We mould plastic toys, fill our own circuit boards and sell through toy and hobby shops. Our range lacks a small camera drone for beginners, so we need a foldable camera quadcopter for indoor flying and for calm, dry days outside.

1. We will make 200,000 a year.
2. Open, with the propellers turning, it takes up no more than 350 x 350 mm.
3. Folded, with the propellers on, it fits a carrying case 180 mm long, 210 mm wide and 75 mm high inside.
4. It weighs 180 g with its battery.
5. It flies for 10 minutes on a charge.
6. At 3.7 V its full thrust is at least 1.3 times its weight.
7. A child folds and opens it by hand, without loose parts. It stays open in flight.
8. The pilot sees live video on a phone, and tilts the camera from level to straight down in flight.
9. It holds its place over a floor indoors, without satellite signals.
10. It notices obstacles ahead, behind, to the left and to the right.
11. On a flat floor only its feet touch, at every camera angle.
12. Power comes from one 3.7 V lithium cell in a pack that comes out without tools, cannot go in upside down, and charges from a micro-USB lead. Our safety rule allows no more than 0.3 A into a cell on charge.
13. A blocked propeller must not burn out its motor or wiring.
14. A broken propeller can be changed with a small screwdriver, without opening the body.
15. Assembly is by hand at benches with small drivers and hand presses. We have no plastic welding.

# The design

**What hovering asks for**

My weight estimate is 198 g, over the 180 g wanted, so I size the drive for 198 g. Each rotor then lifts 0.198 x 9.81 / 4 = 0.49 N at hover.

1. **Large, slow propellers.** They are 135 mm across, at corners 176 mm apart across and 170 mm along. The discs cover 311 x 305 mm and stay 35 mm apart at the closest. Hover power falls as diameter grows. A 75 mm propeller on the motor's own shaft would draw about 1.8 x 135 / 75 x 0.92 = 3.0 A per motor. With 80% of 1.8 Ah used and 0.44 A for the electronics, that gives 7 minutes, which is too short.

2. **One gear stage.** A propeller this size needs an estimated 5.3 mN m at 5,850 rpm to hover. The 8.5 x 20 mm coreless motor gives 0.71 mN m per ampere (3.7 V / 5,236 rad/s), so driving directly it would draw 7.5 A. Nine teeth driving 46 bring that down to 5.3 / (5.11 x 0.92 x 0.71) = 1.6 A, or about 1.8 A with idling losses. Full throttle gives 7,150 rpm and 8 mN m. Thrust rises with speed squared: (7,150 / 5,850)² = 1.5 times the weight.

3. **Gear and bearings.** At module 0.4 the shafts stand 11 mm apart. The load on a tooth is 8 / 9.2 = 0.87 N. Its root sees about 0.87 / (0.4 x 2.2 x 0.35) = 2.8 MPa, against some 20 MPa that acetal bears in long running, so a moulded acetal gear can run on the motor's brass pinion. The gear is pressed on a hardened 1.96 mm stainless shaft between two oiled bronze bushes, 9.3 mm apart face to face. Thrust goes from the gear's hub to the upper bush, the gear cover and its two screws.

**Folding four rotors into one case**

4. **Every arm swings toward the waist.** If they swung away from it, the gear housings alone would span 2 x (60 + 46 + 13.7) = 239 mm, against the 180 mm allowed. With 46 mm arms turning 120 degrees, the two housings of a side end 0.6 mm apart. The blades are parked 36 degrees off the centre line, where they clear each other. Folded size is 189 mm wide over the blades and at most 161 mm long at the worst camera angle. Hinged blades would be narrower but add joints, and the case doesn't need them.

5. **Hinge.** A hollow 5.3 mm post on the lower shell carries each arm, and a screw driven up through it clamps the upper shell over the fork. Full thrust bends the joint with 0.72 x 46 = 33 N mm. If the post took all of that, its stress would be about 3 MPa, where ABS yields at some 40. One wall beside the post stops the arm at both ends.

6. **Detent.** The inner end of the arm's wire cover is an acetal leaf, whose tooth drops into a notch at each end of the swing. I estimate 0.07 to 0.1 N m to leave a notch, against a rotor reaction of 0.008 N m. On the pod under the rotor's axis, 46 mm out, the child feels about 2 N.

7. **Motors hang below the arms.** Their pods then serve as landing feet, and no separate legs have to fold. A silicone pad in each pod presses the motor home.

**A camera close to the floor**

8. **Tilt.** The camera hangs under the nose, 13 mm above the floor at its axis. Its furthest corner swings at 11.6 mm and clears the floor by 1.4 mm. The pods' 2.5 mm soles make that room. A 6 mm gear motor lies on the axis inside the housing, which saves a linkage. Even if all of the camera's roughly 5 g sat at its face, it would need 0.4 mN m; the motor is rated at 5.

9. **Seeing floor and obstacles.** A downward flow camera sits in the belly cover. On the roof, a head flashes four infrared emitters in turn, and one receiver under a frosted dome hears the echoes. Four receivers would need four light-tight places. A bought Wi-Fi module serves both cameras.

**Power that slides out at the tail**

10. **Pack.** The 1,800 mAh cell, 10 x 28 x 58 mm, sits in a screwed case with its fuse and charging board. Case and tunnel taper together by 0.52 degrees a side, so the case has no step to catch on the tunnel's mouth. An off-centre rib stops it going in upside down. A tongue in the floor latches it.

11. **Currents.** Flat out from a full cell, the motors take 4 x 2.9 = 11.6 A, and the rest takes about 0.4 A. A single blade for each pole, rated at 12 A, would carry all of that beside the cell, and slightly more while the camera tilts, so it could overheat. The connector therefore has two such blades for each pole, each with its own lead: even at the 15 A of the pack's fuse, a blade carries about 15 / 2 = 7.5 A. A blocked motor would draw 8.5 A, so the flight board measures each motor, holds it to 3 A and stops all four after 0.2 s.

12. **Leads past the hinge.** Each motor's two leads run along the arm's channel and meet the pivot halfway round its sweep, so they are as long open as folded. The tilt motor's and front camera's leads pass through the hollow right trunnion.

**How the pieces are made**

- Shells, arms, pods, housings and battery case are injection moulded in ABS. Body walls are 1.3 mm and most others 1.1 mm. Faces where mould halves shut on each other lean about 3 degrees or more.
- Gears and wire covers are acetal, for sliding and flexing. Propellers are PP, which bends in a knock.
- The light strip and the head's dome are PC, and the camera's faceplate is acrylic.
- Rotor shafts are cut and pointed from wire, knurled, hardened and ground.
- The four circuit boards are FR4.
- Bought: motors with pinions, tilt gear motor, bushes, pads, cell, cameras, video module, infrared parts, connectors, switch and 52 tapping screws in three sizes.
- Without welding, joints are screws, presses and a little adhesive.

**Order on the bench**

1. Fit battery plug, light board, light strip and nose panel to the lower shell.
2. Build the camera round its bracket and screw it under the nose. Add the belly cover.
3. Screw in the video module and flight board.
4. Build each arm: bush, motor, gear, cover, wire cover, pod. Set it on its post.
5. Push all plugs home from above, then close the upper shell with eight screws from below.
6. Plug in the head, then fit propellers, cross screws and caps.
7. Close the battery case and slide it in.

A propeller comes off with one screw in the side of its hub. Changing a motor means opening the body, because its plug is inside.

**Check against the brief**

The model that follows doesn't have the propeller guards yet, and can't be released before it has them. The figures below are without guards.

1. Volume: every plastic piece is drawn for moulding, but pods alone come to 4 x 200,000 = 800,000 a year; the number of mould cavities has to be worked out.
2. Open size: 311 x 305 mm, which leaves the guards 19 mm a side; to be checked once they are drawn.
3. Folded size: 161 x 189 x 66 mm fits the case, but the folded guards must still find room in it.
4. Mass: missed. The estimate is 198 g, 18 g over; to be weighed. Walls of 1.1 to 1.3 mm leave little to thin and a smaller cell shortens the flight, so I ask you: may it weigh 198 g plus its guards?
5. Flight time: 1.8 x 0.8 / (4 x 1.8 + 0.44) = 0.19 h, or 11 minutes; to be tested.
6. Thrust: 1.5 times the weight by calculation; to be tested.
7. Folding: met for loose parts, though the blades must be turned clear by hand as the arms fold. By estimate the arms stay open in flight, with 0.07 / 0.008 = nearly 9 times the rotor's reaction; the detent's force is to be tested.
8. Video and tilt: 0 to 90 degrees, met. The video link is to be tested.
9. Holding place: to be tested.
10. Obstacles: all four directions are covered; range to be tested.
11. Floor: to be tested. The camera clears by 1.4 mm with the arms held square, but 0.15 mm of play in an 8 mm hinge bore lets a pod, 35 mm out, give way by 0.15 / 8 x 35 = 0.7 mm. Carpet or grit will touch the camera.
12. Battery: met but for the charging current, which isn't set in the model yet. The charger's highest, tolerance included, must be 0.3 A. A charge then takes at least 1.8 / 0.3 = 6 hours and about one more to top up, the price of the safety rule.
13. Blocked propeller: limited to 3 A; to be tested. Below 3 / 8.5 = 35% throttle a blocked motor stays under that limit and isn't stopped, so the controller must also compare current with throttle.
14. Propeller change: met without guards, which must leave the screwdriver a way to the hub.
15. Bench work: met, though the leads of the battery, light board, tilt motor and video module also need a soldering iron.

One danger must go. The propellers run open, their tips at 3.14 x 0.135 x 7,150 / 60 = 51 m/s, and can hurt a child's eyes or fingers. Each needs a guard that stays on its arm and folds up itself, because full rings round the folded rotors, 52 mm off the centre line, would span at least 2 x (52 + 67.5) = 239 mm against the case's 210; its shape, and its cost in size, thrust and flight time, have to be worked out.

Weak spots still open: the tilt drive has no slip clutch, so a knock on the camera reaches its gears; it needs one. The head is held only by its pins' friction and can come off in a crash, so its neck needs a catch. Nothing is sealed against water, so the instructions must keep it to dry days.

design.py (build123d, millimetres) builds the pieces and their assembly, and ends with product, the parts list, where each made piece names the folder of its shop programs. Its other words: bodies: what moves as one, the first standing still; joins: how the copies of a body hold; joints: a tree, each at 0 in the pose drawn; after: joints that move first; holds_by: the pair that keeps a setting, or hand, or load; stops: copies that meet at the end of a range; couples: gears, screws, belts and cables; followers: pushed along until they touch; cables: drawn only; order: each copy with the way it comes from, and how far; show: about six seconds of the product at work; comes_out: pulls right out; limbs: a latch, tab or flap that bends as part of its piece; yearly: how many are made in a year; spec: the ratings, loads, sizes and flows of such a product; drives: what moves each axis; balances: it walks, flies, swims or balances. Part 1 of 3:

FILE: design.py
"""Folding camera quadcopter with geared rotors, a tilting camera and an obstacle head.

The nose points to -y and the aircraft's left side is +x. The origin lies on the floor under the middle of the rotors.
"""
import functools
import math

from build123d import *


# Mouldings and screws
WALL = 1.3                                  # body shells
THIN = 1.1                                  # arms, covers, pods, camera and head
DRAFT = 1
FINE_DRAFT = 0.6                            # posts, ribs and pilot holes
LEAST_DRAFT = 0.52                          # the battery tunnel, and bores that grip
SHUT_OFF = 3                                # notches in a rim, where the mould's halves shut on each other
WALL_R, THIN_R = WALL / 2, THIN / 2         # inside corners between walls
ROOT_R = 0.4                                # roots of bosses and bulkheads
GATE_POCKET, GATE_RELIEF_D = 0.6, 1.8       # the room that a gate's vestige gets
GAP = 0.1
SMALL_PILOT, SMALL_CLEAR, SMALL_BOSS, SMALL_WELL = 1.1, 1.6, 3.2, 3.1       # 1.4 mm tapping screws
BIG_PILOT, BIG_CLEAR, BIG_BOSS, BIG_WELL = 1.35, 1.9, 3.7, 3.7              # 1.7 mm tapping screws

# Skeleton. Corners run front left, front right, rear left, rear right.
CORNERS = [(1, -1), (-1, -1), (1, 1), (-1, 1)]
ROTOR_X, ROTOR_Y = 88, 85
ARM_ANGLE = 33
ARM_LENGTH = 46
FOLD = 120
PROP_ANGLES = [234, 126, 301, 238]
TILT_Y, TILT_Z, TILT_RANGE = -78.5, 13, 90
HEAD_Y, HEAD_Z = -32, 58.2

# Upper body, one row where its outline turns: y, crown, then x and z of roof edge, fender crest and flank, x of the foot, roundness
JOINT_Z = 26.5
SKIN_FOOT = 24.5
SKIN = [(-88, 32.5, 13, 32.3, 17, 32, 22, 30, 24.5, 0.35),
        (-84, 34.2, 13, 34, 17, 34.2, 22, 31, 25, 0.35),
        (-78, 37, 13.5, 36.4, 18.5, 38.4, 23.5, 34, 26, 0.35),
        (-74, 39.3, 14, 38.7, 19.5, 41.5, 25.8, 38, 27.3, 0.45),
        (-70, 41.1, 14, 40.5, 20.5, 43.8, 27.5, 41.3, 28.2, 0.45),
        (-64, 43.1, 14, 42.5, 21.5, 45.3, 28.7, 42.8, 29.2, 0.45),
        (-54, 45.3, 14, 44.7, 22, 46.5, 30, 43.5, 30.6, 0.45),
        (-42, 47.2, 14, 46.6, 22.5, 47.5, 30.8, 43.8, 31.6, 0.45),
        (-28, 48.6, 14, 48.1, 22, 47.9, 30, 43.5, 31, 0.45),
        (-15, 49.4, 14, 48.8, 20.5, 47.8, 26.3, 42.8, 28.3, 0.4),
        (-4, 49.5, 14, 49, 18, 46.3, 20.8, 42.2, 23.6, 0.25),
        (6, 49.4, 14, 48.9, 17.3, 45.8, 20.2, 42.3, 21.3, 0.2),
        (22, 48.4, 14, 47.9, 17, 44.9, 19.9, 41.5, 21, 0.2),
        (40, 46.1, 14, 45.6, 16.8, 43.1, 19.2, 40.1, 20.8, 0.2),
        (60, 42.3, 14, 42, 16.2, 40.3, 18, 38, 20.8, 0.2)]
NOSE = [(15.8, -85.3), (36, -62.5)]         # the nose's front corner in plan, and the line of its bevel
NOSE_DRAFT = 2
TAIL_Y, TAIL_DRAFT = 57, 12
TAIL_NOTCH = (15.8, 42, 36)                 # the roof's rear corners are cut away beyond this x, y and z
SEAM = [(14, -70), (20, -66), (27, -63.5), (32, -63.5)]
SEAM_GAP = 0.25
EYE, EYE_TILT, EYE_TURN, EYE_D, EYE_DISH, EYE_DEPTH = (21.4, -71.5, 42.5), 36, 8, 7.8, 6.2, 1.1
STRIP_TOP, STRIP_BOTTOM, STRIP_END, STRIP_DROP, STRIP_LIP = 32.9, 30.9, -72.5, (15.6, 21.5), 10
LAMP_X, LAMP_Z, LAMP_D, LAMP_BACK, LAMP_LENS_D = 22.3, 29.8, 3.6, -74.6, 2.6
SOCKET_D, SOCKET_RING, SOCKET_TOP, SOCKET_FLOOR = 16.5, 19, 49.3, 47.1
BUTTON_Y, BUTTON_D = -9, 6                  # behind the head
BUTTON_FOOT, BUTTON_FLANGE, BUTTON_TOP, BUTTON_PLAY = 40.9, 47.2, 50.1, 0.4
BUTTON_RIBS, BUTTON_RIB_D, BUTTON_CRUSH = 3, 0.8, 0.08
SKIN_ROWS = 44

# Shoulders, in the arm's frame: x along the arm from the rotor, y away from the waist
SHOULDER_TIP_R, SHOULDER_ROOT, SHOULDER_ROOT_W = 9.2, -92, 20.2
SHOULDER_TOP, SHOULDER_UNDER = 35.6, 31.7
FORK_BACK = -68                             # the fork is open this far on the side that the arm folds to
RAMP = [(35, 35.5), (28, 39.5)]             # blend from the front shoulders up to the fenders: x, z
SLEEVE = [(30, 35, 57.4, 36.2, 34.9), (22, 24.2, 54, 36.5, 36.1), (14, 13.4, 53, 37.1, 41.1)]   # x, front y, rear y, front z, rear z
SKIRT_X, SKIRT_DROP = 21.5, 0.9             # from this x outward the sleeves' rim falls below the joint
SUPPORT_TIP_R, SUPPORT_UNDER = 7.6, 19.7
POST_D, POST_SEAT, POST_SPIGOT, POST_BORE, POST_ROOT_R = 5.3, 27, 3.3, 3.5, 0.5
SHELL_SCREW = (-65, 3)
NOSE_SCREW = (8, -77.5)
WELL_SEAT, WELL_TOP, WELL_D = 23.7, 25.1, 5.9
STOP_TOP, STOP_L, STOP_T = 31.1, 9.6, 2
STOP_BUTTRESSES = [(-13, -7.5, 4.6), (-16.5, -11.6, -4.6)]          # from x, to x, y, from the pivot

# Lower shell
DECK_UNDER, DECK_TOP = 21.5, 22.8
LOWER_DRAFT, CHIN_DRAFT = 10, 38
CHIN = [(-85.3, 29.8), (-78, 21.5)]
HULL_UNDER, HULL_FRONT, HULL_BEVEL, HULL_W = 13.9, -60, 6, (34.4, 36)
TUNNEL_FRONT, TUNNEL_Z, TUNNEL_W, TUNNEL_H, TUNNEL_TOP = -33, 22.5, 31.4, 13.2, 31.2
TUNNEL_MOUTH, ROOF_WINDOWS, ROOF_WINDOW_W = 0.6, [(-20, 3), (9, 27)], 18            # its lead-in; from y, to y
KEY_X, KEY_Y, KEY_W, KEY_TOP, KEY_PLAY = -7, 33, 1.6, 31.7, 0.6     # the battery's key
LATCH_WINDOW = (50.2, 54.4, 7)              # from y, to y, width
BELLY_Y, BELLY_W, BELLY_UNDER, BELLY_SCREW = (-55, -16), 29, 9.9, (10, -45)
FLOW_Y, FLOW_WINDOW = -47, 13
BELLY_VENTS, BELLY_VENT_PITCH, BELLY_VENT_Y = 5, 3, -33
BRACKET_SCREW = (20.5, -69.5)
LEAD_WAY = (14.3, -73)                      # x and y of the camera leads' way up through the cheek

# Arm and gear housing
ARM_W, ARM_UNDER, ARM_TOP = 13, 23, 31.5
ARM_SIDE = 1.7                              # its side walls, which take the stops' load
HOUSING_D, HOUSING_TOP = 27.4, 36.5
LOBE_X, LOBE_D = -12.3, 11.4
COLLAR_X, COLLAR_D, COLLAR_H = -13.2, 11.8, 1.6
ARM_VENT_R, ARM_VENT_W, ARM_VENTS = 7.7, 1.2, [(157, 16), (203, 16)]    # middle angle, span
GUARD_SLOT = (16, 25.7, 30.1)               # width, from z, to z
ROOT_BORE, ROOT_TUBE, ROOT_FLOOR, ROOT_OPEN = POST_D + 0.15, 7.3, 2.4, (4, 6.4)
SOCKET_END, BUSH_BOSS, LOWER_BUSH_Z = 24.3, 6.8, 24.5
COVER_SCREW_R, COVER_SCREW_ANGLE = 11.4, 110
POD_SCREW, POD_REST, POD_PLATE = (-3.5, 8.9), (6, 8), 1.6
WIRE_COVER_SCREW, WIRE_COVER_T, WIRE_COVER_BOSS = -24.4, 1.6, 4.2
DETENT_R, DETENT_DEPTH, DETENT_TIP, DETENT_LENGTH = 6.2, 0.45, 1, 1.6
DETENT_PRELOAD, DETENT_RAMP = 0.4, 40       # the leaf is moulded this much lower than it sits; the flanks' slope from the deck
COVER_TOP, COVER_BOSS_D, COVER_BOSS_TOP, COVER_SEAT, UPPER_BUSH_Z = 38.7, 8, 41.5, 37.6, 36.8
COVER_WINDOW_R, COVER_WINDOW_W, COVER_WINDOWS = 7.8, 2.6, [(0, 36), (68, 26), (-68, 26), (142, 16), (-142, 16)]    # middle angle, span
POD_W, POD_HEEL_X, POD_TOP_X, POD_TOE_X, POD_WALL = 11.8, -12.8, 11.5, 2.2, 1
POD_VENTS_X, POD_VENT_W, POD_VENT_Z = (-7.2, -4.2, -1.2), 1, (11.1, 21.1)
POD_SLITS, POD_SLIT_TOP = (100, 153, 207, 260), 8
SOLE, SOLE_INSET = 2.5, 3.3                 # the pod's bevelled sole keeps the tilted camera off the floor

# Rotor drive: 8520 coreless motor, one spur stage, ISO 2795 bushes
MOTOR_D, MOTOR_L, MOTOR_SHAFT_D, MOTOR_SHAFT_L = 8.5, 20, 1, 5
MOTOR_PAD_D, MOTOR_PAD_H, MOTOR_PAD_SQUEEZE = 4, 3, 0.6             # silicone, which bears the motor's heat
MODULE, PINION_TEETH, GEAR_TEETH, SHIFT, BACKLASH = 0.4, 9, 46, 0.3, 0.12
CENTRES = MODULE * (PINION_TEETH + GEAR_TEETH) / 2
DECK_Z = ARM_TOP - 1.2
MOTOR_PAD_Z = DECK_Z - MOTOR_L - MOTOR_PAD_H + MOTOR_PAD_SQUEEZE
PINION_Z, PINION_H = 31.9, 3.4
GEAR_Z, GEAR_FACE, GEAR_HUB_D, GEAR_HUB, GEAR_GRIP = 32.7, 2.2, 4, (27.7, 36.6), 31.9
GEAR_WINDOWS, GEAR_RIM_D = 6, 15.2
GEAR_WEB, GEAR_GATE_R = 1, 5.6               # the gear is gated on a spoke, where nothing runs
BUSH_BORE, BUSH_D, BUSH_L = 2, 4, 3
SHAFT_D, SHAFT_Z, SHAFT_L, SHAFT_POINT, SHAFT_FLAT, SHAFT_FLAT_L = 1.96, 23, 28.7, 0.25, 0.45, 1.8
SHAFT_KEY, SHAFT_KEY_Z = 0.3, 46.8          # the D-flat that clocks and drives the propeller
PROP_SCREW_X, PROP_SCREW_SEAT, PROP_SCREW_Z, PROP_PILOT_L = 1.28, 2.3, 50, 5.5

# Propeller. Blade rows: radius, then y and z of the leading and the trailing edge, thickness, camber
PROP_D, STEM_D, STEM_Z, HUB_D, HUB_Z = 135, 6.6, 41.9, 9, (49.3, 54.8)
BLADE = [(2, 2.7, 53.8, -2.5, 50.5, 1.9, 0.2),
         (10, 5.4, 53.4, -5.1, 49.5, 1.5, 0.5),
         (21, 8.3, 53, -7.8, 48.3, 1.25, 0.7),
         (44, 6.6, 52.6, -6.5, 49.1, 1.05, 0.6),
         (69, 4.6, 52.2, -4.7, 49.8, 0.9, 0.4)]
BLADE_TIP_R = 2.4
BLADE_CUFF = [(3, 1.6), (4.2, 1.5), (5, 0.75), (6, 0.3), (7.5, -0.3)]       # the blend into the hub: radius, added thickness
BLADE_LAND = 0.7                            # the edges are this thick, so that they fill, and rounded
CAP_D, CAP_H = 9.2, 4.8
CAP_SPIGOT, CAP_DEPTH, CAP_RING = 6.4, 2.1, 0.1

# Camera, in its own frame: z along the line of sight, y up, origin on the tilt axis
CAMERA_W, CAMERA_H, CAMERA_R, CAMERA_FACE, CAMERA_DRAFT = 22.6, 16.4, 4.4, 8.6, 3
FACEPLATE_T, FACE_RIM = 1, 1.1
LENS_X, LENS_D = -5, 5.2
FACEPLATE_GATE = (3, 0)                     # on its back
CAMERA_SCREW = (3.6, 5.5)
MODULE_W, MODULE_Z = 8, (3.2, 5.7)          # camera module's base
TILT_MOTOR_D, TILT_MOTOR_X, TILT_SHAFT_D, TILT_SHAFT_FLAT, TILT_SHAFT_L = 6, (-6.6, 12.2), 2, 1.5, 2.7
CRADLES_X = (-0.2, 7.6)
TRUNNION_D, TRUNNION_END, TRUNNION_BORE, LUG_R, LUG_W = 8.8, 9.7, 6.4, 5.6, 1.4
CHEEK_R, CHEEK_X, CHEEK_POCKET = 7.6, (11.6, 17.2), 10.4
BRIDGE_Y, BRIDGE_T, BRIDGE_MIDDLE = (-69.6, -65.4), 2.2, 1.5

# Obstacle head, origin on the neck's axis at the height of its seam. Rows: y, width, height
HEAD = [(-17.8, 21.6, 10.6), (-4, 23.6, 11.6), (5.5, 23.6, 11.6), (9, 22, 10.4), (11, 17.5, 7)]
NECK_D = 16.2
DOME_Y, DOME_D = 2, 5
HEAD_HOLE_D, SIDE_HOLE_Y = 3.2, 0.7
HEAD_SCREW, HEAD_BOSS_Z = (5, -11.5), -2.4
HEAD_BOARD, HEAD_BOARD_Z, HEAD_BOARD_HOLE = (17, -15.5, 7.5), 1.6, 3.5              # width, from y, to y
HEAD_RESTS = [(7.3, -7), (7.3, 5.5)]
EMITTER_L, EMITTER_SET_IN = 5.3, 0.4        # 3 mm infrared LEDs
RECEIVER, RECEIVER_LENS, RECEIVER_WELL = (5, 4, 2.2), (2.6, 4), (8.8, 5.8)          # its base, its lens across and high
DOME_SEAT = 0.5
# The head plugs into a 2 x 2 header socket of 2.54 mm pitch on the flight board
HEADER_Y, HEADER_PITCH, HEADER_PIN, HEADER_SOCKET_H, HEADER_SPACER, HEADER_DEPTH = 1, 2.54, 0.64, 7.3, 2.5, 5.8
SHROUD_W, SHROUD_BORE, SHROUD_END, SHROUD_KEY = 7.8, 5.45, 39.7, 1.2

# Battery, 3.7 V 1800 mAh; its case tapers with the tunnel, so that no step can catch on the mouth
PACK_FRONT, PACK_REAR, PACK_WALL, PACK_PLAY = TUNNEL_FRONT + 0.03, 69, 1.1, 0.15
TRAY_R, LID_R, TUNNEL_R = THIN_R + PACK_WALL, 0.8, 0.8             # outer edges of the case, and the tunnel's corners
CELL, CELL_Y, CELL_Z, CELL_PLAY = (28, 58, 10), 17.2, 17.5, 0.4
LATCH_W, LATCH_T, LATCH_Y, LATCH_LIFT, LATCH_PLAY, LATCH_RIDGE, BARB = 18, 1.5, (40, 65.8), 6, 0.4, 3, 0.8
PACK_BOARD, PACK_BOARD_Z = (28.5, -31.4, -13.4), 18.4               # width, from y, to y
PACK_SCREWS, PACK_SEAT = [(12.2, -15.6), (13, 64)], 17.2            # the front pair passes through the board
USB_Y, USB_WINDOW = -22.5, (8.4, 3.8)       # micro-USB B
CHARGE_LAMP, CHARGE_LAMP_D = (2.6, -16), 2.4
GRIP_RIBS = (61, 63.5, 66)
BLADES_X, BLADE_Z = (-4.2, -2, 2, 4.2), 21.5        # blades of the battery connector, two to a pole
PLUG = (14.4, 3, 7)                           # its body

# Boards and their sockets
BOARD_T, THIN_BOARD_T = 1, 0.8
BOARD_HOLE, SCREW_FREE = 1.7, 4
FLIGHT_BOARD, FLIGHT_Z = (33, -39.5, 28), 35.7                      # width, from y, to y
FLIGHT_SCREW_X, FLIGHT_SCREW_Y, ANTENNA_Y = 13.5, (-29.6, 8), 26
SUPPLY_Y = TUNNEL_FRONT - WALL - PLUG[1] / 2
SOCKET_PITCH, SOCKET_L, SOCKET_H = 1.2, 4.5, 1.55                   # Molex Pico-EZmate
# x, y and turn of each socket; unturned, its wires leave toward -y
MOTOR_SOCKETS = [(13, -23.5, 90), (-13, -23.5, -90), (12, 24.5, 180), (-12, 24.5, 180)]
LIGHT_SOCKET, TILT_SOCKET, VIDEO_SOCKET = (-7.2, -36, 0), (-13.1, -36, 0), (10.5, -36, 0)
TILT_POLES = 3                              # the middle one is empty, so that no other lead fits the tilt bridge's socket
CAMERA_SOCKET, FLOW_SOCKET = (-7, -60.4, -90), (4.5, -61.2, 0)      # on the video module
SWITCH_W, SWITCH_BODY, SWITCH_H, SWITCH_STEM, SWITCH_TRAVEL = 4.5, 3, 7, 2.3, 0.25
LIGHT_PADS_X, CELL_PADS = (-8.4, -6), (7, -19.2)
LIGHT_BOARD, LIGHT_Y, LIGHT_Z, LIGHT_SLOT_X = (46.4, 6.6), -72.4, 29.1, 17.1
VIDEO_BOARD, VIDEO_Y, VIDEO_Z, VIDEO_SCREW_X = (26, 22), -53, 26.5, 10.5


# ---------------------------------------------------------------- sketches and features used throughout

def slope(degrees):
    return math.tan(math.radians(degrees))


def both(x, *rest):
    """A place on the left and its twin on the right."""
    return [(x, *rest), (-x, *rest)]


def polar(radius, degrees):
    return radius * math.cos(math.radians(degrees)), radius * math.sin(math.radians(degrees))


def polygon(*points):
    area = sum(a[0] * b[1] - a[1] * b[0] for a, b in zip(points, points[1:] + points[:1]))
    return Face(Wire.make_polygon(points if area > 0 else points[::-1]))


def symmetric(*points):
    """A polygon from its left half."""
    return polygon(*points, *[(-x, y) for x, y in points[::-1]])


def rectangle(x0, x1, y0, y1, radius=0):
    with BuildSketch() as sketch:
        with Locations(((x0 + x1) / 2, (y0 + y1) / 2)):
            RectangleRounded(abs(x1 - x0), abs(y1 - y0), radius) if radius else Rectangle(abs(x1 - x0), abs(y1 - y0))
    return sketch.face()


def centred(width, height, radius=0):
    return rectangle(-width / 2, width / 2, -height / 2, height / 2, radius)


def stadium(width, height):
    with BuildSketch() as sketch:
        SlotOverall(width, height)
    return sketch.face()


def inset(profile, by):
    return Face(profile.outer_wire().offset_2d(-by, kind=Kind.INTERSECTION)) if by else profile


def wall(profile, z0, z1, draft=DRAFT, mode=Mode.ADD, at=(Location(),)):
    """Extrudes a profile from z0 to z1 at each of the places, drawn in by the draft on the way."""
    ends = [Pos(0, 0, z0) * profile.outer_wire(), Pos(0, 0, z1) * inset(profile, abs(z1 - z0) * slope(draft)).outer_wire()]
    solid = Solid.make_loft(ends, ruled=True)
    add([place * solid for place in at], mode=mode)


def post(places, d, z0, z1, draft=DRAFT, mode=Mode.ADD, on=Plane.XY):
    """Round posts, d across at z0 and drawn in by the draft toward z1."""
    far = d / 2 - abs(z1 - z0) * slope(draft)
    planes = [Plane(on.from_local_coords((x, y, z0)), on.x_dir, on.z_dir * math.copysign(1, z1 - z0)) for x, y in places]
    add([Solid.make_cone(d / 2, far, abs(z1 - z0), p) if draft else Solid.make_cylinder(d / 2, abs(z1 - z0), p) for p in planes], mode=mode)


def hole(places, d, z0, z1, draft=0, on=Plane.XY):
    post(places, d, z0, z1, draft, Mode.SUBTRACT, on)


def across(profile, x0, x1, mode=Mode.ADD):
    """Extrudes a side view (y, z) from x0 to x1."""
    extrude(Plane.YZ.offset(x0) * profile, amount=x1 - x0, dir=(1, 0, 0), mode=mode)


def along(profile, y0, y1, mode=Mode.ADD):
    """Extrudes a front view (x, z) from y0 to y1."""
    extrude(Plane.XZ.offset(-y0) * profile, amount=y1 - y0, dir=(0, 1, 0), mode=mode)


def turned(*points, mode=Mode.ADD):
    """Revolves a half section (radius, z) about z."""
    revolve(Plane.XZ * polygon(*points), Axis.Z, mode=mode)


def level(shape, z):
    """The edges of a shape that lie at that height."""
    return shape.edges().filter_by(lambda edge: all(abs((edge @ t).Z - z) < 0.001 for t in (0, 0.5, 1)))


def rooted(profile, z0, z1, z, y0, y1):
    """A drafted wall from z0 to z1, with fillets between y0 and y1 where it leaves a deck at z."""
    deck = rectangle(-FAR, FAR, y0, y1)
    with BuildPart() as stand:
        wall(profile, z0, z1)
        wall(deck, z, z0, 0)
        fillet(level(stand, z).filter_by(lambda edge: all(abs(end.X) < FAR / 2 for end in edge.vertices())), WALL_R)
        wall(deck, z, z0, 0, Mode.SUBTRACT)
        wall(profile, z0, z1)
    return stand.solid()


def boss(places, d, z0, z1, draft=DRAFT):
    """Posts, d across at z0, that grow out of a wall at z1 with a fillet."""
    with BuildPart(mode=Mode.PRIVATE) as one:
        post(ORIGIN, d, z0, z1, -draft)
        post(ORIGIN, d + 2 * (abs(z1 - z0) * slope(draft) + ROOT_R + GAP), z1, z1 + math.copysign(0.3, z1 - z0), 0)
        fillet(level(one, z1).sort_by(SortBy.RADIUS)[0], ROOT_R)
    add([Pos(x, y) * one.solid() for x, y in places])


def even_rows(rows, count):
    """Rows at even steps of the first column, on curves that pass through the given rows and never overshoot."""
    rates = [[(v - u) / (b[0] - a[0]) for u, v in zip(a, b)] for a, b in zip(rows, rows[1:])]
    slopes = [rates[0], *([2 * p * q / (p + q) if p * q > 0 else 0 for p, q in zip(a, b)] for a, b in zip(rates, rates[1:])), rates[-1]]
    out = []
    for i in range(count):
        s = rows[0][0] + (rows[-1][0] - rows[0][0]) * i / (count - 1)
        k = max(j for j in range(len(rows) - 1) if rows[j][0] <= s)
        h = rows[k + 1][0] - rows[k][0]
        t = (s - rows[k][0]) / h
        out.append([(1 + 2 * t) * (1 - t) ** 2 * a + t * (1 - t) ** 2 * h * p + t * t * (3 - 2 * t) * b + t * t * (t - 1) * h * q
                    for a, b, p, q in zip(rows[k], rows[k + 1], slopes[k], slopes[k + 1])])
    return out


def arm_angle(corner):
    return math.degrees(math.atan2(corner[1] * slope(ARM_ANGLE), corner[0]))


def arm_place(corner):
    return Location((corner[0] * ROTOR_X, corner[1] * ROTOR_Y, 0), (0, 0, arm_angle(corner)))


def on_arm(corner, x, y, z=0):
    """A point of the arm's frame in the aircraft's; y counts away from the waist at every corner."""
    return tuple((arm_place(corner) * Pos(x, y * corner[0] * corner[1], z)).position)


def at_corners(solid, corners=CORNERS):
    """A feature drawn in the arm's frame, set at each corner with the right hand."""
    return [arm_place(c) * (solid if c[0] * c[1] > 0 else solid.mirror(Plane.XZ)) for c in corners]


ORIGIN = [(0, 0)]
PIVOTS = [on_arm(c, -ARM_LENGTH, 0)[:2] for c in CORNERS]
SHELL_SCREWS = [on_arm(c, *SHELL_SCREW)[:2] for c in CORNERS]
FLIGHT_SCREWS = [place for y in FLIGHT_SCREW_Y for place in both(FLIGHT_SCREW_X, y)]
COVER_SCREWS = [polar(COVER_SCREW_R, side * COVER_SCREW_ANGLE) for side in (1, -1)]
POD_SCREWS, POD_RESTS = ([(x, y), (x, -y)] for x, y in (POD_SCREW, POD_REST))
CAMERA_SCREWS = [(CAMERA_SCREW[0], side * CAMERA_SCREW[1]) for side in (1, -1)]
HEADER = (0, HEAD_Y + HEADER_Y)
FAR = 150                                   # beyond every piece
OVER_ROOF = SOCKET_TOP + 3


# ---------------------------------------------------------------- body

def skin_corners(row):
    """The corners of one section of the upper body, from the left foot over the crown to the right foot."""
    y, crown, *sizes, foot, _ = row
    left = [(foot, SKIN_FOOT), *list(zip(sizes[::2], sizes[1::2]))[::-1]]
    return [Vector(x, y, z) for x, z in [*left, (0, crown), *[(-x, z) for x, z in left[::-1]]]]


@functools.cache
def skin(depth):
    """The sculpted upper body, or what lies that deep under its surface."""
    rows = even_rows(SKIN, SKIN_ROWS)
    grid = [skin_corners(row) for row in rows]
    sections = []
    for k, corners in enumerate(grid):
        before, after = grid[max(k - 1, 0)], grid[min(k + 1, len(grid) - 1)]
        normals = [Vector(b.Z - a.Z, 0, a.X - b.X).normalized() for a, b in zip(corners, corners[1:])]
        moved = []
        for corner, m, n, a, b in zip(corners, normals[:1] + normals, normals + normals[-1:], before, after):
            lean = (m + n).normalized().dot(b - a) / (b.Y - a.Y)
            moved.append(corner - (m + n) * (depth * math.hypot(1, lean) / (1 + m.dot(n))))
        moved[0].Z = moved[-1].Z = SKIN_FOOT - depth
        poles = [moved[0], (moved[0] * 3 + moved[1]) / 4]
        for i, (a, b, c) in enumerate(zip(moved, moved[1:], moved[2:])):
            blend = 0.45 if i == 3 else rows[k][-1]
            poles += [b + (a - b) * blend * (1 - t) ** 2 + (c - b) * blend * t * t for t in (0, 1 / 3, 2 / 3, 1)]
        poles += [(moved[-1] * 3 + moved[-2]) / 4, moved[-1]]
        knots = [0] * 3 + list(range(len(poles) - 2)) + [len(poles) - 3] * 3
        sections.append(Wire([Edge.make_bspline(poles, knots, 3), Edge.make_line(poles[-1], poles[0])]))
    return Solid.make_loft(sections)


def nose_plan():
    return symmetric(*NOSE, (NOSE[1][0], FAR))


def shoulder_plan(tip):
    with BuildSketch() as sketch:
        with BuildLine():
            Polyline((-ARM_LENGTH, tip), (SHOULDER_ROOT, SHOULDER_ROOT_W / 2), (SHOULDER_ROOT, -SHOULDER_ROOT_W / 2), (-ARM_LENGTH, -tip))
            ThreePointArc((-ARM_LENGTH, -tip), (tip - ARM_LENGTH, 0), (-ARM_LENGTH, tip))
        make_face()
    return sketch.face()


def forks(z0, z1):
    """The room that the arms swing in, from z0 up or down to z1, where it ends at the shoulder or the support."""
    back = -ARM_LENGTH - ARM_W / 2 - 0.2
    plan = polygon((back, 13), (back, 4.5), (FORK_BACK, -4.5), (FORK_BACK, -13), (-30, -13), (-30, 13))
    with BuildPart() as fork:
        wall(plan, z1, z0, -SHUT_OFF)
    return at_corners(fork.solid())


def eye_plane(side):
    x, y, z = EYE
    return Plane(Location((side * x, y, z)) * Rot(0, 0, side * EYE_TURN) * Rot(EYE_TILT, 0, 0))


@functools.cache
def upper_body(depth):
    """Body, shoulders, eyes and the head's socket as one solid: the outside at depth 0, the room inside at depth WALL."""
    foot = SKIN_FOOT + 1 - depth / 2
    with BuildPart() as shoulder:
        wall(inset(shoulder_plan(SHOULDER_TIP_R), depth), foot, SHOULDER_TOP - depth)
        if not depth:
            fillet(shoulder.edges().group_by(Axis.Z)[-1], 0.9)
    with BuildPart() as ramps:
        along(symmetric((RAMP[0][0] - depth / 2, foot + 2), *[(x - depth / 2, z - depth) for x, z in RAMP]), -FAR, 0)
        with BuildPart(mode=Mode.PRIVATE) as root:
            wall(inset(shoulder_plan(SHOULDER_TIP_R), depth + 0.3), SHOULDER_TOP - depth - 1.2, RAMP[1][1] + 1, 30)
        add(Compound(at_corners(root.solid(), CORNERS[:2])), mode=Mode.INTERSECT)
    with BuildPart() as sleeve:
        lean = 10 * slope(2)
        loft([Plane.YZ.offset(x - depth * (x == SLEEVE[0][0])) * polygon((front + depth * 1.7, foot), (rear - depth * 1.15, foot),
                                                                         (rear - depth * 1.15 - lean, rear_z - depth),
                                                                         (front + depth * 1.7 + lean, front_z - depth))
              for x, front, rear, front_z, rear_z in SLEEVE], ruled=True)
    with BuildPart() as body:
        add(skin(depth))
        wall(inset(nose_plan(), depth), foot, OVER_ROOF, NOSE_DRAFT, Mode.INTERSECT)
        tail = TAIL_Y - depth
        across(polygon((tail + 4 * slope(TAIL_DRAFT), JOINT_Z - 4), (FAR, JOINT_Z - 4), (FAR, OVER_ROOF),
                       (tail - (OVER_ROOF - JOINT_Z) * slope(TAIL_DRAFT), OVER_ROOF)), -FAR, FAR, Mode.SUBTRACT)
        x, y, z = TAIL_NOTCH
        for side in (1, -1):
            wall(rectangle(side * (x - depth), side * 40, y - depth, 70), z - depth, OVER_ROOF, -4, Mode.SUBTRACT)
        add([*at_corners(shoulder.solid()), *ramps.solids(), sleeve.solid(), sleeve.solid().mirror(Plane.YZ)])
        # eyes: a raised bezel round a shallow dish
        dish = (EYE_DISH ** 2 / 4 + EYE_DEPTH ** 2) / (2 * EYE_DEPTH)
        for side in (1, -1):
            if not depth:
                loft([eye_plane(side) * Face(Wire.make_circle(EYE_D / 2)),
                      Pos(0, 0, -3.5) * (eye_plane(side) * Face(Wire.make_circle(EYE_D / 2 + 0.6)))], ruled=True)
            add(eye_plane(side).location * Pos(0, 0, dish - EYE_DEPTH) * Rot(0, 90, 90) * Solid.make_sphere(dish + depth), mode=Mode.SUBTRACT)
        # socket for the head
        if not depth:
            post([(0, HEAD_Y)], SOCKET_RING, SOCKET_TOP, SOCKET_FLOOR - 0.5, -10)
        hole([(0, HEAD_Y)], SOCKET_D + 2 * depth, SOCKET_FLOOR - depth, OVER_ROOF, -DRAFT)
    return body.solid()


def skirts(play):
    """The wedges by which the rear sleeves of the upper shell reach down into the lower one."""
    end = SLEEVE[0][0] + GAP + play
    with BuildPart() as wedges:
        for side in (1, -1):
            along(polygon((side * SKIRT_X, JOINT_Z), (side * end, JOINT_Z - SKIRT_DROP), (side * (end + GAP), JOINT_Z)), SLEEVE[2][1], TAIL_Y + 3)
        wall(rectangle(-FAR, FAR, SLEEVE[2][1] + 0.3, TAIL_Y + 2.7), JOINT_Z + 1, JOINT_Z - 2, 2 * SHUT_OFF, Mode.INTERSECT)
    return wedges.solids()


def keyway_top(y):
    return KEY_TOP + KEY_PLAY + (y - KEY_Y) * slope(LEAST_DRAFT)


KEYWAY_W = KEY_W + 2 * KEY_PLAY
HUMP_W, HUMP_TOP = KEYWAY_W + 2 * WALL, keyway_top(TAIL_Y) + THIN


def below_joint():
    """What lies under the rim of the upper shell and nose panel: the joint plane, the forks, and the notches for the battery tunnel."""
    with BuildPart() as room:
        wall(centred(2 * FAR, 2 * FAR), 0, JOINT_Z, 0)
        add(skirts(0), mode=Mode.SUBTRACT)
        add(forks(JOINT_Z - 1, SHOULDER_UNDER))
        wall(rectangle(-HULL_W[1] / 2 - GAP, HULL_W[1] / 2 + GAP, TAIL_Y - 3.5, 70), TUNNEL_TOP + GAP, JOINT_Z - 1, -SHUT_OFF)
        wall(rectangle(KEY_X - HUMP_W / 2 - 0.25, KEY_X + HUMP_W / 2 + 0.25, TAIL_Y - 3.4, 69), HUMP_TOP + GAP, TUNNEL_TOP, -SHUT_OFF)
    return room.solid()


def strip_notch():
    """The light strip's room under the nose panel."""
    with BuildPart() as room:
        wall(rectangle(-FAR, FAR, -FAR, STRIP_END - GAP), STRIP_TOP, JOINT_Z - 1, -SHUT_OFF)
    return room.solid()


@functools.cache
def canopy():
    """The orange shell before it is parted at the nose seam."""
    with BuildPart() as shell:
        add(upper_body(0))
        add(upper_body(WALL), mode=Mode.SUBTRACT)
        add([below_joint(), strip_notch()], mode=Mode.SUBTRACT)
    return shell.solid()


def seam_plan():
    return symmetric((SEAM[-1][0], -FAR), *SEAM[::-1])


def shroud_plan():
    """The shroud round the head's plug; the rib on its rear face lets it in one way only."""
    half, key = SHROUD_W / 2, SHROUD_KEY / 2
    return symmetric((half, -half), (half, half), (key, half), (key, half + SHROUD_KEY))


GUIDE_END = SOCKET_FLOOR - 3.5


def make_upper_shell():
    with BuildPart() as shell:
        add(canopy())
        wall(inset(seam_plan(), -SEAM_GAP), JOINT_Z - 1, OVER_ROOF, -FINE_DRAFT, Mode.SUBTRACT)
        # screw bosses; those of the pivots enter the lower shell's posts
        roof = SHOULDER_TOP - WALL
        post(PIVOTS, POST_SPIGOT - 0.6, POST_SEAT, POST_SEAT + 0.3, -45)
        post(PIVOTS, POST_SPIGOT, POST_SEAT + 0.3, roof + 0.3, -LEAST_DRAFT)
        # the ribs bear on the arm's tube, and end inside the circle that the motor leads sweep
        wall(centred(ROOT_TUBE, 1.2), SHOULDER_UNDER - GAP, roof + 0.3, -DRAFT,
             at=[arm_place(c) * Pos(-ARM_LENGTH, 0) * Rot(0, 0, turn) for c in CORNERS for turn in (0, 90)])
        hole(PIVOTS, BIG_PILOT, POST_SEAT, roof, FINE_DRAFT)
        with BuildPart(mode=Mode.PRIVATE) as bosses:
            post(SHELL_SCREWS, BIG_BOSS, WELL_TOP + 1, RAMP[1][1], -FINE_DRAFT)
            add(upper_body(WALL / 2), mode=Mode.INTERSECT)
            post(SHELL_SCREWS, BIG_BOSS, WELL_TOP + 1, WELL_TOP, FINE_DRAFT)
        add(bosses.part)
        hole(SHELL_SCREWS, BIG_PILOT, WELL_TOP, roof - 1, FINE_DRAFT)
        # a keyed collar guides the head's shroud
        guide = inset(shroud_plan(), -0.2)
        wall(inset(guide, -THIN), GUIDE_END, SOCKET_FLOOR - WALL / 2, -DRAFT, at=[Pos(*HEADER)])
        wall(guide, GUIDE_END, SOCKET_FLOOR, -FINE_DRAFT, Mode.SUBTRACT, [Pos(*HEADER)])
        wall(inset(guide, -0.45), SOCKET_FLOOR, SOCKET_FLOOR - 0.5, 45, Mode.SUBTRACT, [Pos(*HEADER)])
        # the power button's hole, with a lead-in
        seat = BUTTON_FLANGE + BUTTON_PLAY
        post([(0, BUTTON_Y)], BUTTON_D + 3, seat, seat + 1, -10)
        hole([(0, BUTTON_Y)], BUTTON_D + 0.3, BUTTON_FLANGE, OVER_ROOF)
        hole([(0, BUTTON_Y)], BUTTON_D + 1.3, seat, seat + 0.6, 45)
    return shell.part


def make_nose_panel():
    with BuildPart() as panel:
        add(canopy())
        wall(seam_plan(), JOINT_Z - 1, OVER_ROOF, FINE_DRAFT, Mode.INTERSECT)
        with BuildPart(mode=Mode.PRIVATE) as bosses:
            post(both(*NOSE_SCREW), BIG_BOSS, WELL_TOP, EYE[2], -FINE_DRAFT)
            hole(both(*NOSE_SCREW), BIG_PILOT, WELL_TOP, WELL_TOP + 6.5, FINE_DRAFT)
            for x in (-LIGHT_SLOT_X, LIGHT_SLOT_X):             # ribs that keep the light board in its slots
                wall(rectangle(x - 0.5, x + 0.5, LIGHT_Y - 2, LIGHT_Y + 1.2), LIGHT_Z + LIGHT_BOARD[1] / 2 + 3 * GAP, EYE[2] + 2, -FINE_DRAFT)
            add(skin(WALL * 0.75), mode=Mode.INTERSECT)
        add(bosses.part)
    return panel.part


def strip_front(play):
    """The light strip's opening seen from ahead, or with play the strip that fills it."""
    return symmetric((STRIP_DROP[0], STRIP_BOTTOM + play), (STRIP_DROP[1], JOINT_Z + play), (40, JOINT_Z + play), (40, STRIP_TOP - play))


def make_light_strip():
    lamps = both(LAMP_X, LAMP_Z)
    with BuildPart() as strip:
        wall(nose_plan(), SKIN_FOOT + 1, STRIP_TOP, NOSE_DRAFT)
        wall(inset(nose_plan(), WALL + 0.3), SKIN_FOOT + 1, STRIP_TOP, NOSE_DRAFT, Mode.SUBTRACT)
        along(strip_front(0.05), -FAR, STRIP_END - 0.2, Mode.INTERSECT)
        behind = NOSE[0][1] + WALL + 0.2                         # a lip catches behind the lower shell's chin
        along(rectangle(-STRIP_LIP, STRIP_LIP, STRIP_BOTTOM - 0.7, STRIP_BOTTOM + 1), behind, behind + WALL)
        with BuildPart(mode=Mode.PRIVATE) as cups:
            post(lamps, LAMP_D + 2, -LAMP_BACK, -NOSE[0][1], -5, on=Plane.XZ)
            wall(inset(nose_plan(), WALL + 0.1), SKIN_FOOT + 1, STRIP_TOP, NOSE_DRAFT, Mode.INTERSECT)
        add(cups.part)
        hole(lamps, LAMP_D, -LAMP_BACK + 1, -NOSE[0][1], -5, on=Plane.XZ)
        with Locations(*[Location((x, LAMP_BACK - 0.8, z), (90, 0, 0)) for x, z in both(LAMP_X - 0.3, LAMP_Z)]):
            Sphere(LAMP_LENS_D / 2, 0, 90, align=(Align.CENTER, Align.CENTER, Align.MIN))
    return strip.part


def deck_plan(depth):
    """The rim of the lower shell: the upper body's outline at the joint."""
    rim = [(row[8] + (row[6] - row[8]) * (JOINT_Z - SKIN_FOOT) / (row[7] - SKIN_FOOT), row[0]) for row in even_rows(SKIN, 20)]
    with BuildSketch() as sketch:
        with BuildLine():
            left = Spline([(x - depth, y) for x, y in rim])
            right = Spline([(depth - x, y) for x, y in rim])
            Line(left @ 0, right @ 0)
            Line(left @ 1, right @ 1)
        make_face()
    return sketch.face()


def hull_plan(front, bevel):
    return symmetric((HULL_W[0] / 2 - bevel, front), (HULL_W[0] / 2, front + bevel), (HULL_W[1] / 2, TAIL_Y - 0.2))


def taper(y):
    """How much the tunnel's walls, and the battery's, have drawn apart at y, on each side."""
    return (y - TUNNEL_FRONT) * slope(LEAST_DRAFT)


def tunnel(reach):
    """The battery's room, drafted toward the tail, with a chamfered mouth and a groove for the key."""
    stations = [(TUNNEL_FRONT, 0), (TAIL_Y - 0.2 - TUNNEL_MOUTH, 0), (TAIL_Y - 0.1, TUNNEL_MOUTH - 0.1), (TAIL_Y + reach, TUNNEL_MOUTH - 0.1)]
    start = KEY_Y - 1
    with BuildPart() as room:
        loft([Plane.XZ.offset(-y) * Pos(0, TUNNEL_Z) * centred(TUNNEL_W + 2 * (taper(y) + flare), TUNNEL_H + 2 * (taper(y) + flare), TUNNEL_R + flare)
              for y, flare in stations], ruled=True)
        fillet(room.faces().sort_by(Axis.Y)[0].edges(), WALL_R)
        wall(rectangle(-KEYWAY_W / 2, KEYWAY_W / 2, TUNNEL_Z, keyway_top(start)), 0, start - TAIL_Y - reach, -LEAST_DRAFT,
             at=[Location((KEY_X, start, 0), (90, 0, 0))])
    return room.solid()


def roof_windows():
    """They lighten the tunnel's roof."""
    with BuildPart() as windows:
        for front, rear in ROOF_WINDOWS:
            wall(rectangle(-ROOF_WINDOW_W / 2, ROOF_WINDOW_W / 2, front, rear, 3), TUNNEL_Z, TUNNEL_TOP + 1, -DRAFT)
    return windows.solids()


@functools.cache
def lower_body(depth):
    """Deck, chin and supports as one solid: the outside at depth 0, the room inside at depth WALL."""
    top, floor = STRIP_TOP + depth, DECK_UNDER + depth
    out = (top - JOINT_Z) * slope(LOWER_DRAFT)
    with BuildPart() as support:
        wall(inset(shoulder_plan(SUPPORT_TIP_R), depth), JOINT_Z + 0.5 + depth, floor if depth else SUPPORT_UNDER, 2)
        if not depth:
            wall(inset(shoulder_plan(SUPPORT_TIP_R), WALL + 0.3), SUPPORT_UNDER, DECK_UNDER, DRAFT, Mode.SUBTRACT)
            fillet(level(support, DECK_UNDER), WALL_R)
    with BuildPart() as body:
        loft([Pos(0, 0, top) * deck_plan(depth - out), Pos(0, 0, floor) * deck_plan(depth + (JOINT_Z - floor) * slope(LOWER_DRAFT))], ruled=True)
        wall(inset(nose_plan(), depth), top + 1, floor - 1, DRAFT, Mode.INTERSECT)
        wall(inset(nose_plan(), depth * 1.27 - (top - JOINT_Z + 1.5) * slope(CHIN_DRAFT)), top + 1, floor - 1, CHIN_DRAFT, Mode.INTERSECT)
        (y0, z0), (y1, z1) = [(y + depth * 1.33, z) for y, z in CHIN]
        across(polygon((2 * y0 - y1, 2 * z0 - z1), (2 * y1 - y0, 2 * z1 - z0), (TAIL_Y - depth - 0.4, 2 * z1 - z0),
                       (TAIL_Y - depth + 0.3, 2 * z0 - z1)), -FAR, FAR, Mode.INTERSECT)
        sleeve = [(x - depth * (x == SLEEVE[0][0]), front + depth * 1.7, rear - depth * 1.15) for x, front, rear, _, _ in SLEEVE]
        for side in (1, -1):
            plan = polygon(*[(side * x, y) for x, y, _ in sleeve[::2]][::-1], *[(side * x, y) for x, _, y in sleeve])
            wall(inset(plan, 0.4), JOINT_Z + 0.5 + depth, floor, LOWER_DRAFT)
        add(at_corners(support.solid()))
        if depth == WALL:
            fillet(level(body, floor), WALL_R)
    return body.solid()


def above_joint():
    """What lies over the rim of the lower shell."""
    with BuildPart() as room:
        wall(centred(2 * FAR, 2 * FAR), JOINT_Z, FAR, 0)
        along(symmetric((STRIP_DROP[1], JOINT_Z), (STRIP_DROP[0], STRIP_BOTTOM)), -FAR, STRIP_END, Mode.SUBTRACT)
        add([*forks(JOINT_Z + 1, DECK_TOP), *skirts(GAP)])
    return room.solid()


def bay(depth):
    """The hull's front bay, or what lies that deep inside the hull there."""
    plan = symmetric((HULL_W[0] / 2 - HULL_BEVEL, HULL_FRONT), (HULL_W[0] / 2, HULL_FRONT + HULL_BEVEL), (HULL_W[0] / 2, TUNNEL_FRONT - 0.1))
    with BuildPart() as room:
        wall(inset(plan, depth), DECK_TOP + 0.5, HULL_UNDER + depth, 2)
        fillet(room.edges() - level(room, DECK_TOP + 0.5), WALL_R)
    return room.solid()


def detent_tooth(play, z):
    """The detent's tooth pointing down at z, or with play its notch, on the x axis DETENT_R from the pivot."""
    tip, rise = DETENT_TIP / 2 + play, 1.4
    reach = DETENT_LENGTH / 2 + 5 * play
    with BuildPart() as tooth:
        across(symmetric((tip, z - play), (tip + rise / slope(DETENT_RAMP), z + rise - play)), DETENT_R - reach, DETENT_R + reach)
    return tooth.solid()

def make_lower_shell():
    wells = SHELL_SCREWS + both(*NOSE_SCREW)
    # one buttressed wall beside each pivot stops the arm open and folded
    half = ARM_W / 2
    knee, back = (-half, half * slope(FOLD / 2 - 45)), -half - STOP_T
    heel = tuple(k + d for k, d in zip(knee, polar(STOP_L, -FOLD)))
    outer_heel = tuple(k + d for k, d in zip(heel, polar(STOP_T, -FOLD - 90)))
    with BuildPart() as stop:
        pivot = [Pos(-ARM_LENGTH, 0)]
        wall(polygon((-half, half), knee, heel, outer_heel, (back, knee[1] + 0.5), (back, half)), DECK_TOP - 0.5, STOP_TOP, LEAST_DRAFT, at=pivot)
        for x0, x1, y in STOP_BUTTRESSES:
            wall(rectangle(x0, x1, y - 0.8, y + 0.8), DECK_TOP - 0.5, STOP_TOP - 1.6, FINE_DRAFT, at=pivot)
    front, middle = TUNNEL_FRONT - WALL - 0.1, DECK_UNDER + 0.6
    hull = rooted(hull_plan(HULL_FRONT, HULL_BEVEL), middle, HULL_UNDER, DECK_UNDER, -FAR, TAIL_Y - 0.5)
    housing = rooted(symmetric((HULL_W[0] / 2, front), (HULL_W[1] / 2, TAIL_Y - 0.2)), middle, TUNNEL_TOP, DECK_TOP, front + 0.3, TAIL_Y - 0.8)
    with BuildPart() as shell:
        add(lower_body(0))
        add(lower_body(WALL), mode=Mode.SUBTRACT)
        add(above_joint(), mode=Mode.SUBTRACT)
        add(at_corners(stop.solid()))
        # hull, battery tunnel and front bay
        add([hull, housing])
        wall(rectangle(KEY_X - HUMP_W / 2, KEY_X + HUMP_W / 2, KEY_Y - 1 - WALL, TAIL_Y - 0.4), TUNNEL_TOP - 0.5, HUMP_TOP)
        add([bay(WALL), tunnel(5), *roof_windows()], mode=Mode.SUBTRACT)
        wall(rectangle(-LATCH_WINDOW[2] / 2, LATCH_WINDOW[2] / 2, *LATCH_WINDOW[:2]), HULL_UNDER, TUNNEL_Z - 5, 0, Mode.SUBTRACT)
        wall(Pos(0, FLOW_Y) * centred(FLOW_WINDOW, FLOW_WINDOW, 2), HULL_UNDER, HULL_UNDER + WALL, 0, Mode.SUBTRACT)
        # pocket for the battery plug
        back = TUNNEL_FRONT - WALL
        wall(rectangle(-PLUG[0] / 2 - 1.3, PLUG[0] / 2 + 1.3, back - PLUG[1] - 1.4, back + 0.5), HULL_UNDER + WALL / 2, BLADE_Z + 2, FINE_DRAFT)
        add(plug_room(), mode=Mode.SUBTRACT)
        # pivot posts, which hold the arms before the canopy comes, detent notches and screw wells
        post(PIVOTS, BIG_WELL + 2.4, SUPPORT_UNDER, DECK_UNDER + 0.5, -DRAFT)
        hole(PIVOTS, BIG_WELL, SUPPORT_UNDER, SUPPORT_UNDER + WALL)
        post(PIVOTS, POST_D, ARM_TOP - 0.3, DECK_TOP - 0.5, -LEAST_DRAFT)
        post(PIVOTS, POST_D, ARM_TOP - 0.3, ARM_TOP, 30)
        fillet(level(shell, DECK_TOP).filter_by(lambda edge: edge.is_closed), POST_ROOT_R)
        hole(PIVOTS, POST_BORE, POST_SEAT, ARM_TOP, -LEAST_DRAFT)
        hole(PIVOTS, POST_BORE + 0.35, ARM_TOP, ARM_TOP - 0.5, 30)
        hole(PIVOTS, BIG_CLEAR, POST_SEAT, SUPPORT_UNDER, -FINE_DRAFT)
        notches = [Pos(-ARM_LENGTH, 0) * Rot(0, 0, turn) * detent_tooth(0.03, DECK_TOP - DETENT_DEPTH) for turn in (0, -FOLD)]
        add([copy for notch in notches for copy in at_corners(notch)], mode=Mode.SUBTRACT)
        post(SHELL_SCREWS, WELL_D, WELL_TOP + 1, DECK_UNDER + 0.5, -DRAFT)
        post(both(*NOSE_SCREW), WELL_D, WELL_TOP + 1, DECK_TOP - 0.2, -DRAFT)
        hole(wells, BIG_WELL, WELL_SEAT, DECK_UNDER - 0.5, -DRAFT)
        hole(wells, BIG_BOSS + 0.15, WELL_TOP, WELL_TOP + 1, -5)
        hole(wells, BIG_CLEAR, SUPPORT_UNDER, WELL_TOP)
        # bosses for the boards, the belly cover and the camera bracket
        post(FLIGHT_SCREWS, SMALL_BOSS, FLIGHT_Z, TUNNEL_TOP - 0.3, -DRAFT)
        hole(FLIGHT_SCREWS, SMALL_PILOT, FLIGHT_Z, TUNNEL_TOP, FINE_DRAFT)
        post(both(VIDEO_SCREW_X, VIDEO_Y), SMALL_BOSS, VIDEO_Z, HULL_UNDER + WALL / 2, -FINE_DRAFT)
        hole(both(VIDEO_SCREW_X, VIDEO_Y), SMALL_PILOT, VIDEO_Z, VIDEO_Z - 5, FINE_DRAFT)
        post(both(*BELLY_SCREW), SMALL_BOSS, HULL_UNDER + 6, HULL_UNDER + WALL / 2, -DRAFT)
        hole(both(*BELLY_SCREW), SMALL_PILOT, HULL_UNDER, HULL_UNDER + 5, FINE_DRAFT)
        post(both(*BRACKET_SCREW), BIG_BOSS, DECK_UNDER + 6.5, DECK_UNDER + WALL / 2, -DRAFT)
        hole(both(*BRACKET_SCREW), BIG_PILOT, DECK_UNDER, DECK_UNDER + 5.5, FINE_DRAFT)
        # slots for the light board, and the camera leads' way in
        foot = LIGHT_Z - LIGHT_BOARD[1] / 2
        for x in (-LIGHT_SLOT_X, LIGHT_SLOT_X):
            wall(rectangle(x - 0.8, x + 0.8, LIGHT_Y - 2.6, LIGHT_Y + 1.6), DECK_UNDER + WALL / 2, foot + 2.8, FINE_DRAFT)
            wall(rectangle(x - 1, x + 1, LIGHT_Y - THIN_BOARD_T - GAP, LIGHT_Y + GAP), foot, foot + 3, -FINE_DRAFT, Mode.SUBTRACT)
        wall(Pos(-LEAD_WAY[0], LEAD_WAY[1] + 2.5) * centred(3.6, 9, 1), DECK_UNDER, DECK_TOP, 0, Mode.SUBTRACT)
    return shell.part


def plug_room():
    """The pocket that takes the battery plug's push and pull, and the slot through which its blades reach into the tunnel."""
    back = TUNNEL_FRONT - WALL
    with BuildPart() as room:
        wall(rectangle(-GAP - PLUG[0] / 2, PLUG[0] / 2 + GAP, back - PLUG[1] - GAP, back), BLADE_Z - PLUG[2] / 2, TUNNEL_TOP + 1, -FINE_DRAFT)
        wall(rectangle(1.2 - PLUG[0] / 2, PLUG[0] / 2 - 1.2, back - PLUG[1] + 0.1, back - 0.1), HULL_UNDER + WALL, BLADE_Z, -DRAFT)
        wall(rectangle(BLADES_X[0] - 1, BLADES_X[-1] + 1, back - 1, TUNNEL_FRONT + 6.2), BLADE_Z - 2, TUNNEL_TOP + 1, -FINE_DRAFT)
    return room.solid()


def belly_plan():
    return rectangle(-BELLY_W / 2, BELLY_W / 2, *BELLY_Y, 5)


def make_belly_cover():
    floor = BELLY_UNDER + THIN
    with BuildPart() as cover:
        wall(belly_plan(), HULL_UNDER, BELLY_UNDER, 15)
        fillet(cover.edges().group_by(Axis.Z)[0], 1)
        wall(inset(belly_plan(), THIN), HULL_UNDER, floor, 15, Mode.SUBTRACT)
        fillet(level(cover, floor), THIN_R)
        # the flow camera's pocket stands up into the hull's window
        wall(Pos(0, FLOW_Y) * centred(MODULE_W + 2.6, MODULE_W + 2.6, 1.3), floor - 0.3, HULL_UNDER + 2, FINE_DRAFT)
        wall(Pos(0, FLOW_Y) * centred(MODULE_W + 0.15, MODULE_W + 0.15), floor + 2, HULL_UNDER + 2, -FINE_DRAFT, Mode.SUBTRACT)
        hole([(0, FLOW_Y)], LENS_D + 0.3, BELLY_UNDER, floor + 2, -DRAFT)
        post(both(*BELLY_SCREW), SMALL_WELL + 2, HULL_UNDER, floor - 0.3, -DRAFT)
        hole(both(*BELLY_SCREW), SMALL_WELL, HULL_UNDER - THIN, BELLY_UNDER, -DRAFT)
        hole(both(*BELLY_SCREW), SMALL_CLEAR, BELLY_UNDER, HULL_UNDER)
        wall(stadium(16, 1.3), BELLY_UNDER, floor, 0, Mode.SUBTRACT, [Pos(0, BELLY_VENT_Y + k * BELLY_VENT_PITCH) for k in range(BELLY_VENTS)])
    return cover.part


def make_power_button():
    """A cap whose crush ribs grip the switch's stem, so that it stands firm while the canopy comes down"""
    stem, r = FLIGHT_Z + BOARD_T + SWITCH_H, SWITCH_STEM / 2 + GAP
    with BuildPart() as button:
        turned((r + 0.3, BUTTON_FOOT), (r + 1, BUTTON_FOOT), (r + 1.1, BUTTON_FLANGE - WALL), (4.15, BUTTON_FLANGE - WALL), (4.2, BUTTON_FLANGE),
               (BUTTON_D / 2, BUTTON_FLANGE), (BUTTON_D / 2 - 0.04, BUTTON_TOP - 0.4), (BUTTON_D / 2 - 0.4, BUTTON_TOP), (0, BUTTON_TOP),
               (0, BUTTON_TOP - 1.6), (r - 0.5, BUTTON_TOP - 1.6), (r - 0.4, stem), (r, stem), (r + 0.03, BUTTON_FOOT + 0.3))
        ribs = [polar((SWITCH_STEM + BUTTON_RIB_D) / 2 - BUTTON_CRUSH, 360 / BUTTON_RIBS * k) for k in range(BUTTON_RIBS)]
        post(ribs, BUTTON_RIB_D, stem, BUTTON_FOOT + 0.8, 0)
        post(ribs, BUTTON_RIB_D, BUTTON_FOOT + 0.8, BUTTON_FOOT + 0.3, 25)
    return button.part


# ---------------------------------------------------------------- arms and rotors; x along the arm, origin under the rotor

def pear_plan(depth):
    """The gear's circle and the pinion's lobe, at the top of the housing."""
    big, small = HOUSING_D / 2 - 0.2 - depth, LOBE_D / 2 - depth
    x = (LOBE_X ** 2 + big ** 2 - small ** 2) / (2 * LOBE_X)
    y = math.sqrt(big ** 2 - x ** 2)
    with BuildSketch() as sketch:
        with BuildLine():
            ThreePointArc((x, -y), (big, 0), (x, y))
            ThreePointArc((x, y), (LOBE_X - small, 0), (x, -y))
        make_face()
    return sketch.face()


def pear(depth, z0, z1, draft, mode=Mode.ADD):
    loft([Pos(0, 0, z0) * pear_plan(depth), Pos(0, 0, z1) * pear_plan(depth + abs(z1 - z0) * slope(draft))], ruled=True, mode=mode)


def arm_plan():
    """Round at the root, but for the square corner that stops the arm when it is open."""
    half, root = ARM_W / 2, -ARM_LENGTH
    with BuildSketch() as sketch:
        with BuildLine():
            Polyline((root, -half), (0, -half), (0, half), (root - half, half), (root - half, 0))
            TangentArc((root - half, 0), (root, -half), tangent=(0, -1))
        make_face()
    return sketch.face()


def arm_underside():
    """The hollow under the arm: the wire channel and the room under the gear deck."""
    half = ARM_W / 2 - ARM_SIDE
    near, far = (x - ARM_LENGTH for x in ROOT_OPEN)
    with BuildPart() as room:
        wall(rectangle(-ARM_LENGTH, 0, -half, half), ARM_UNDER, DECK_Z)
        post(ORIGIN, HOUSING_D - 2 * THIN, ARM_UNDER, DECK_Z)
        fillet(level(room, DECK_Z), WALL_R)
        along(polygon((near, ARM_UNDER), (far, ARM_TOP), (-FAR, ARM_TOP), (-FAR, ARM_UNDER)), -FAR, FAR, Mode.SUBTRACT)
    return room.solid()


def guard_slot(reach=HOUSING_D):
    width, z0, z1 = GUARD_SLOT
    with BuildPart() as slot:
        across(rectangle(-width / 2, width / 2, z0, z1), 8, reach)
    return slot.solid()
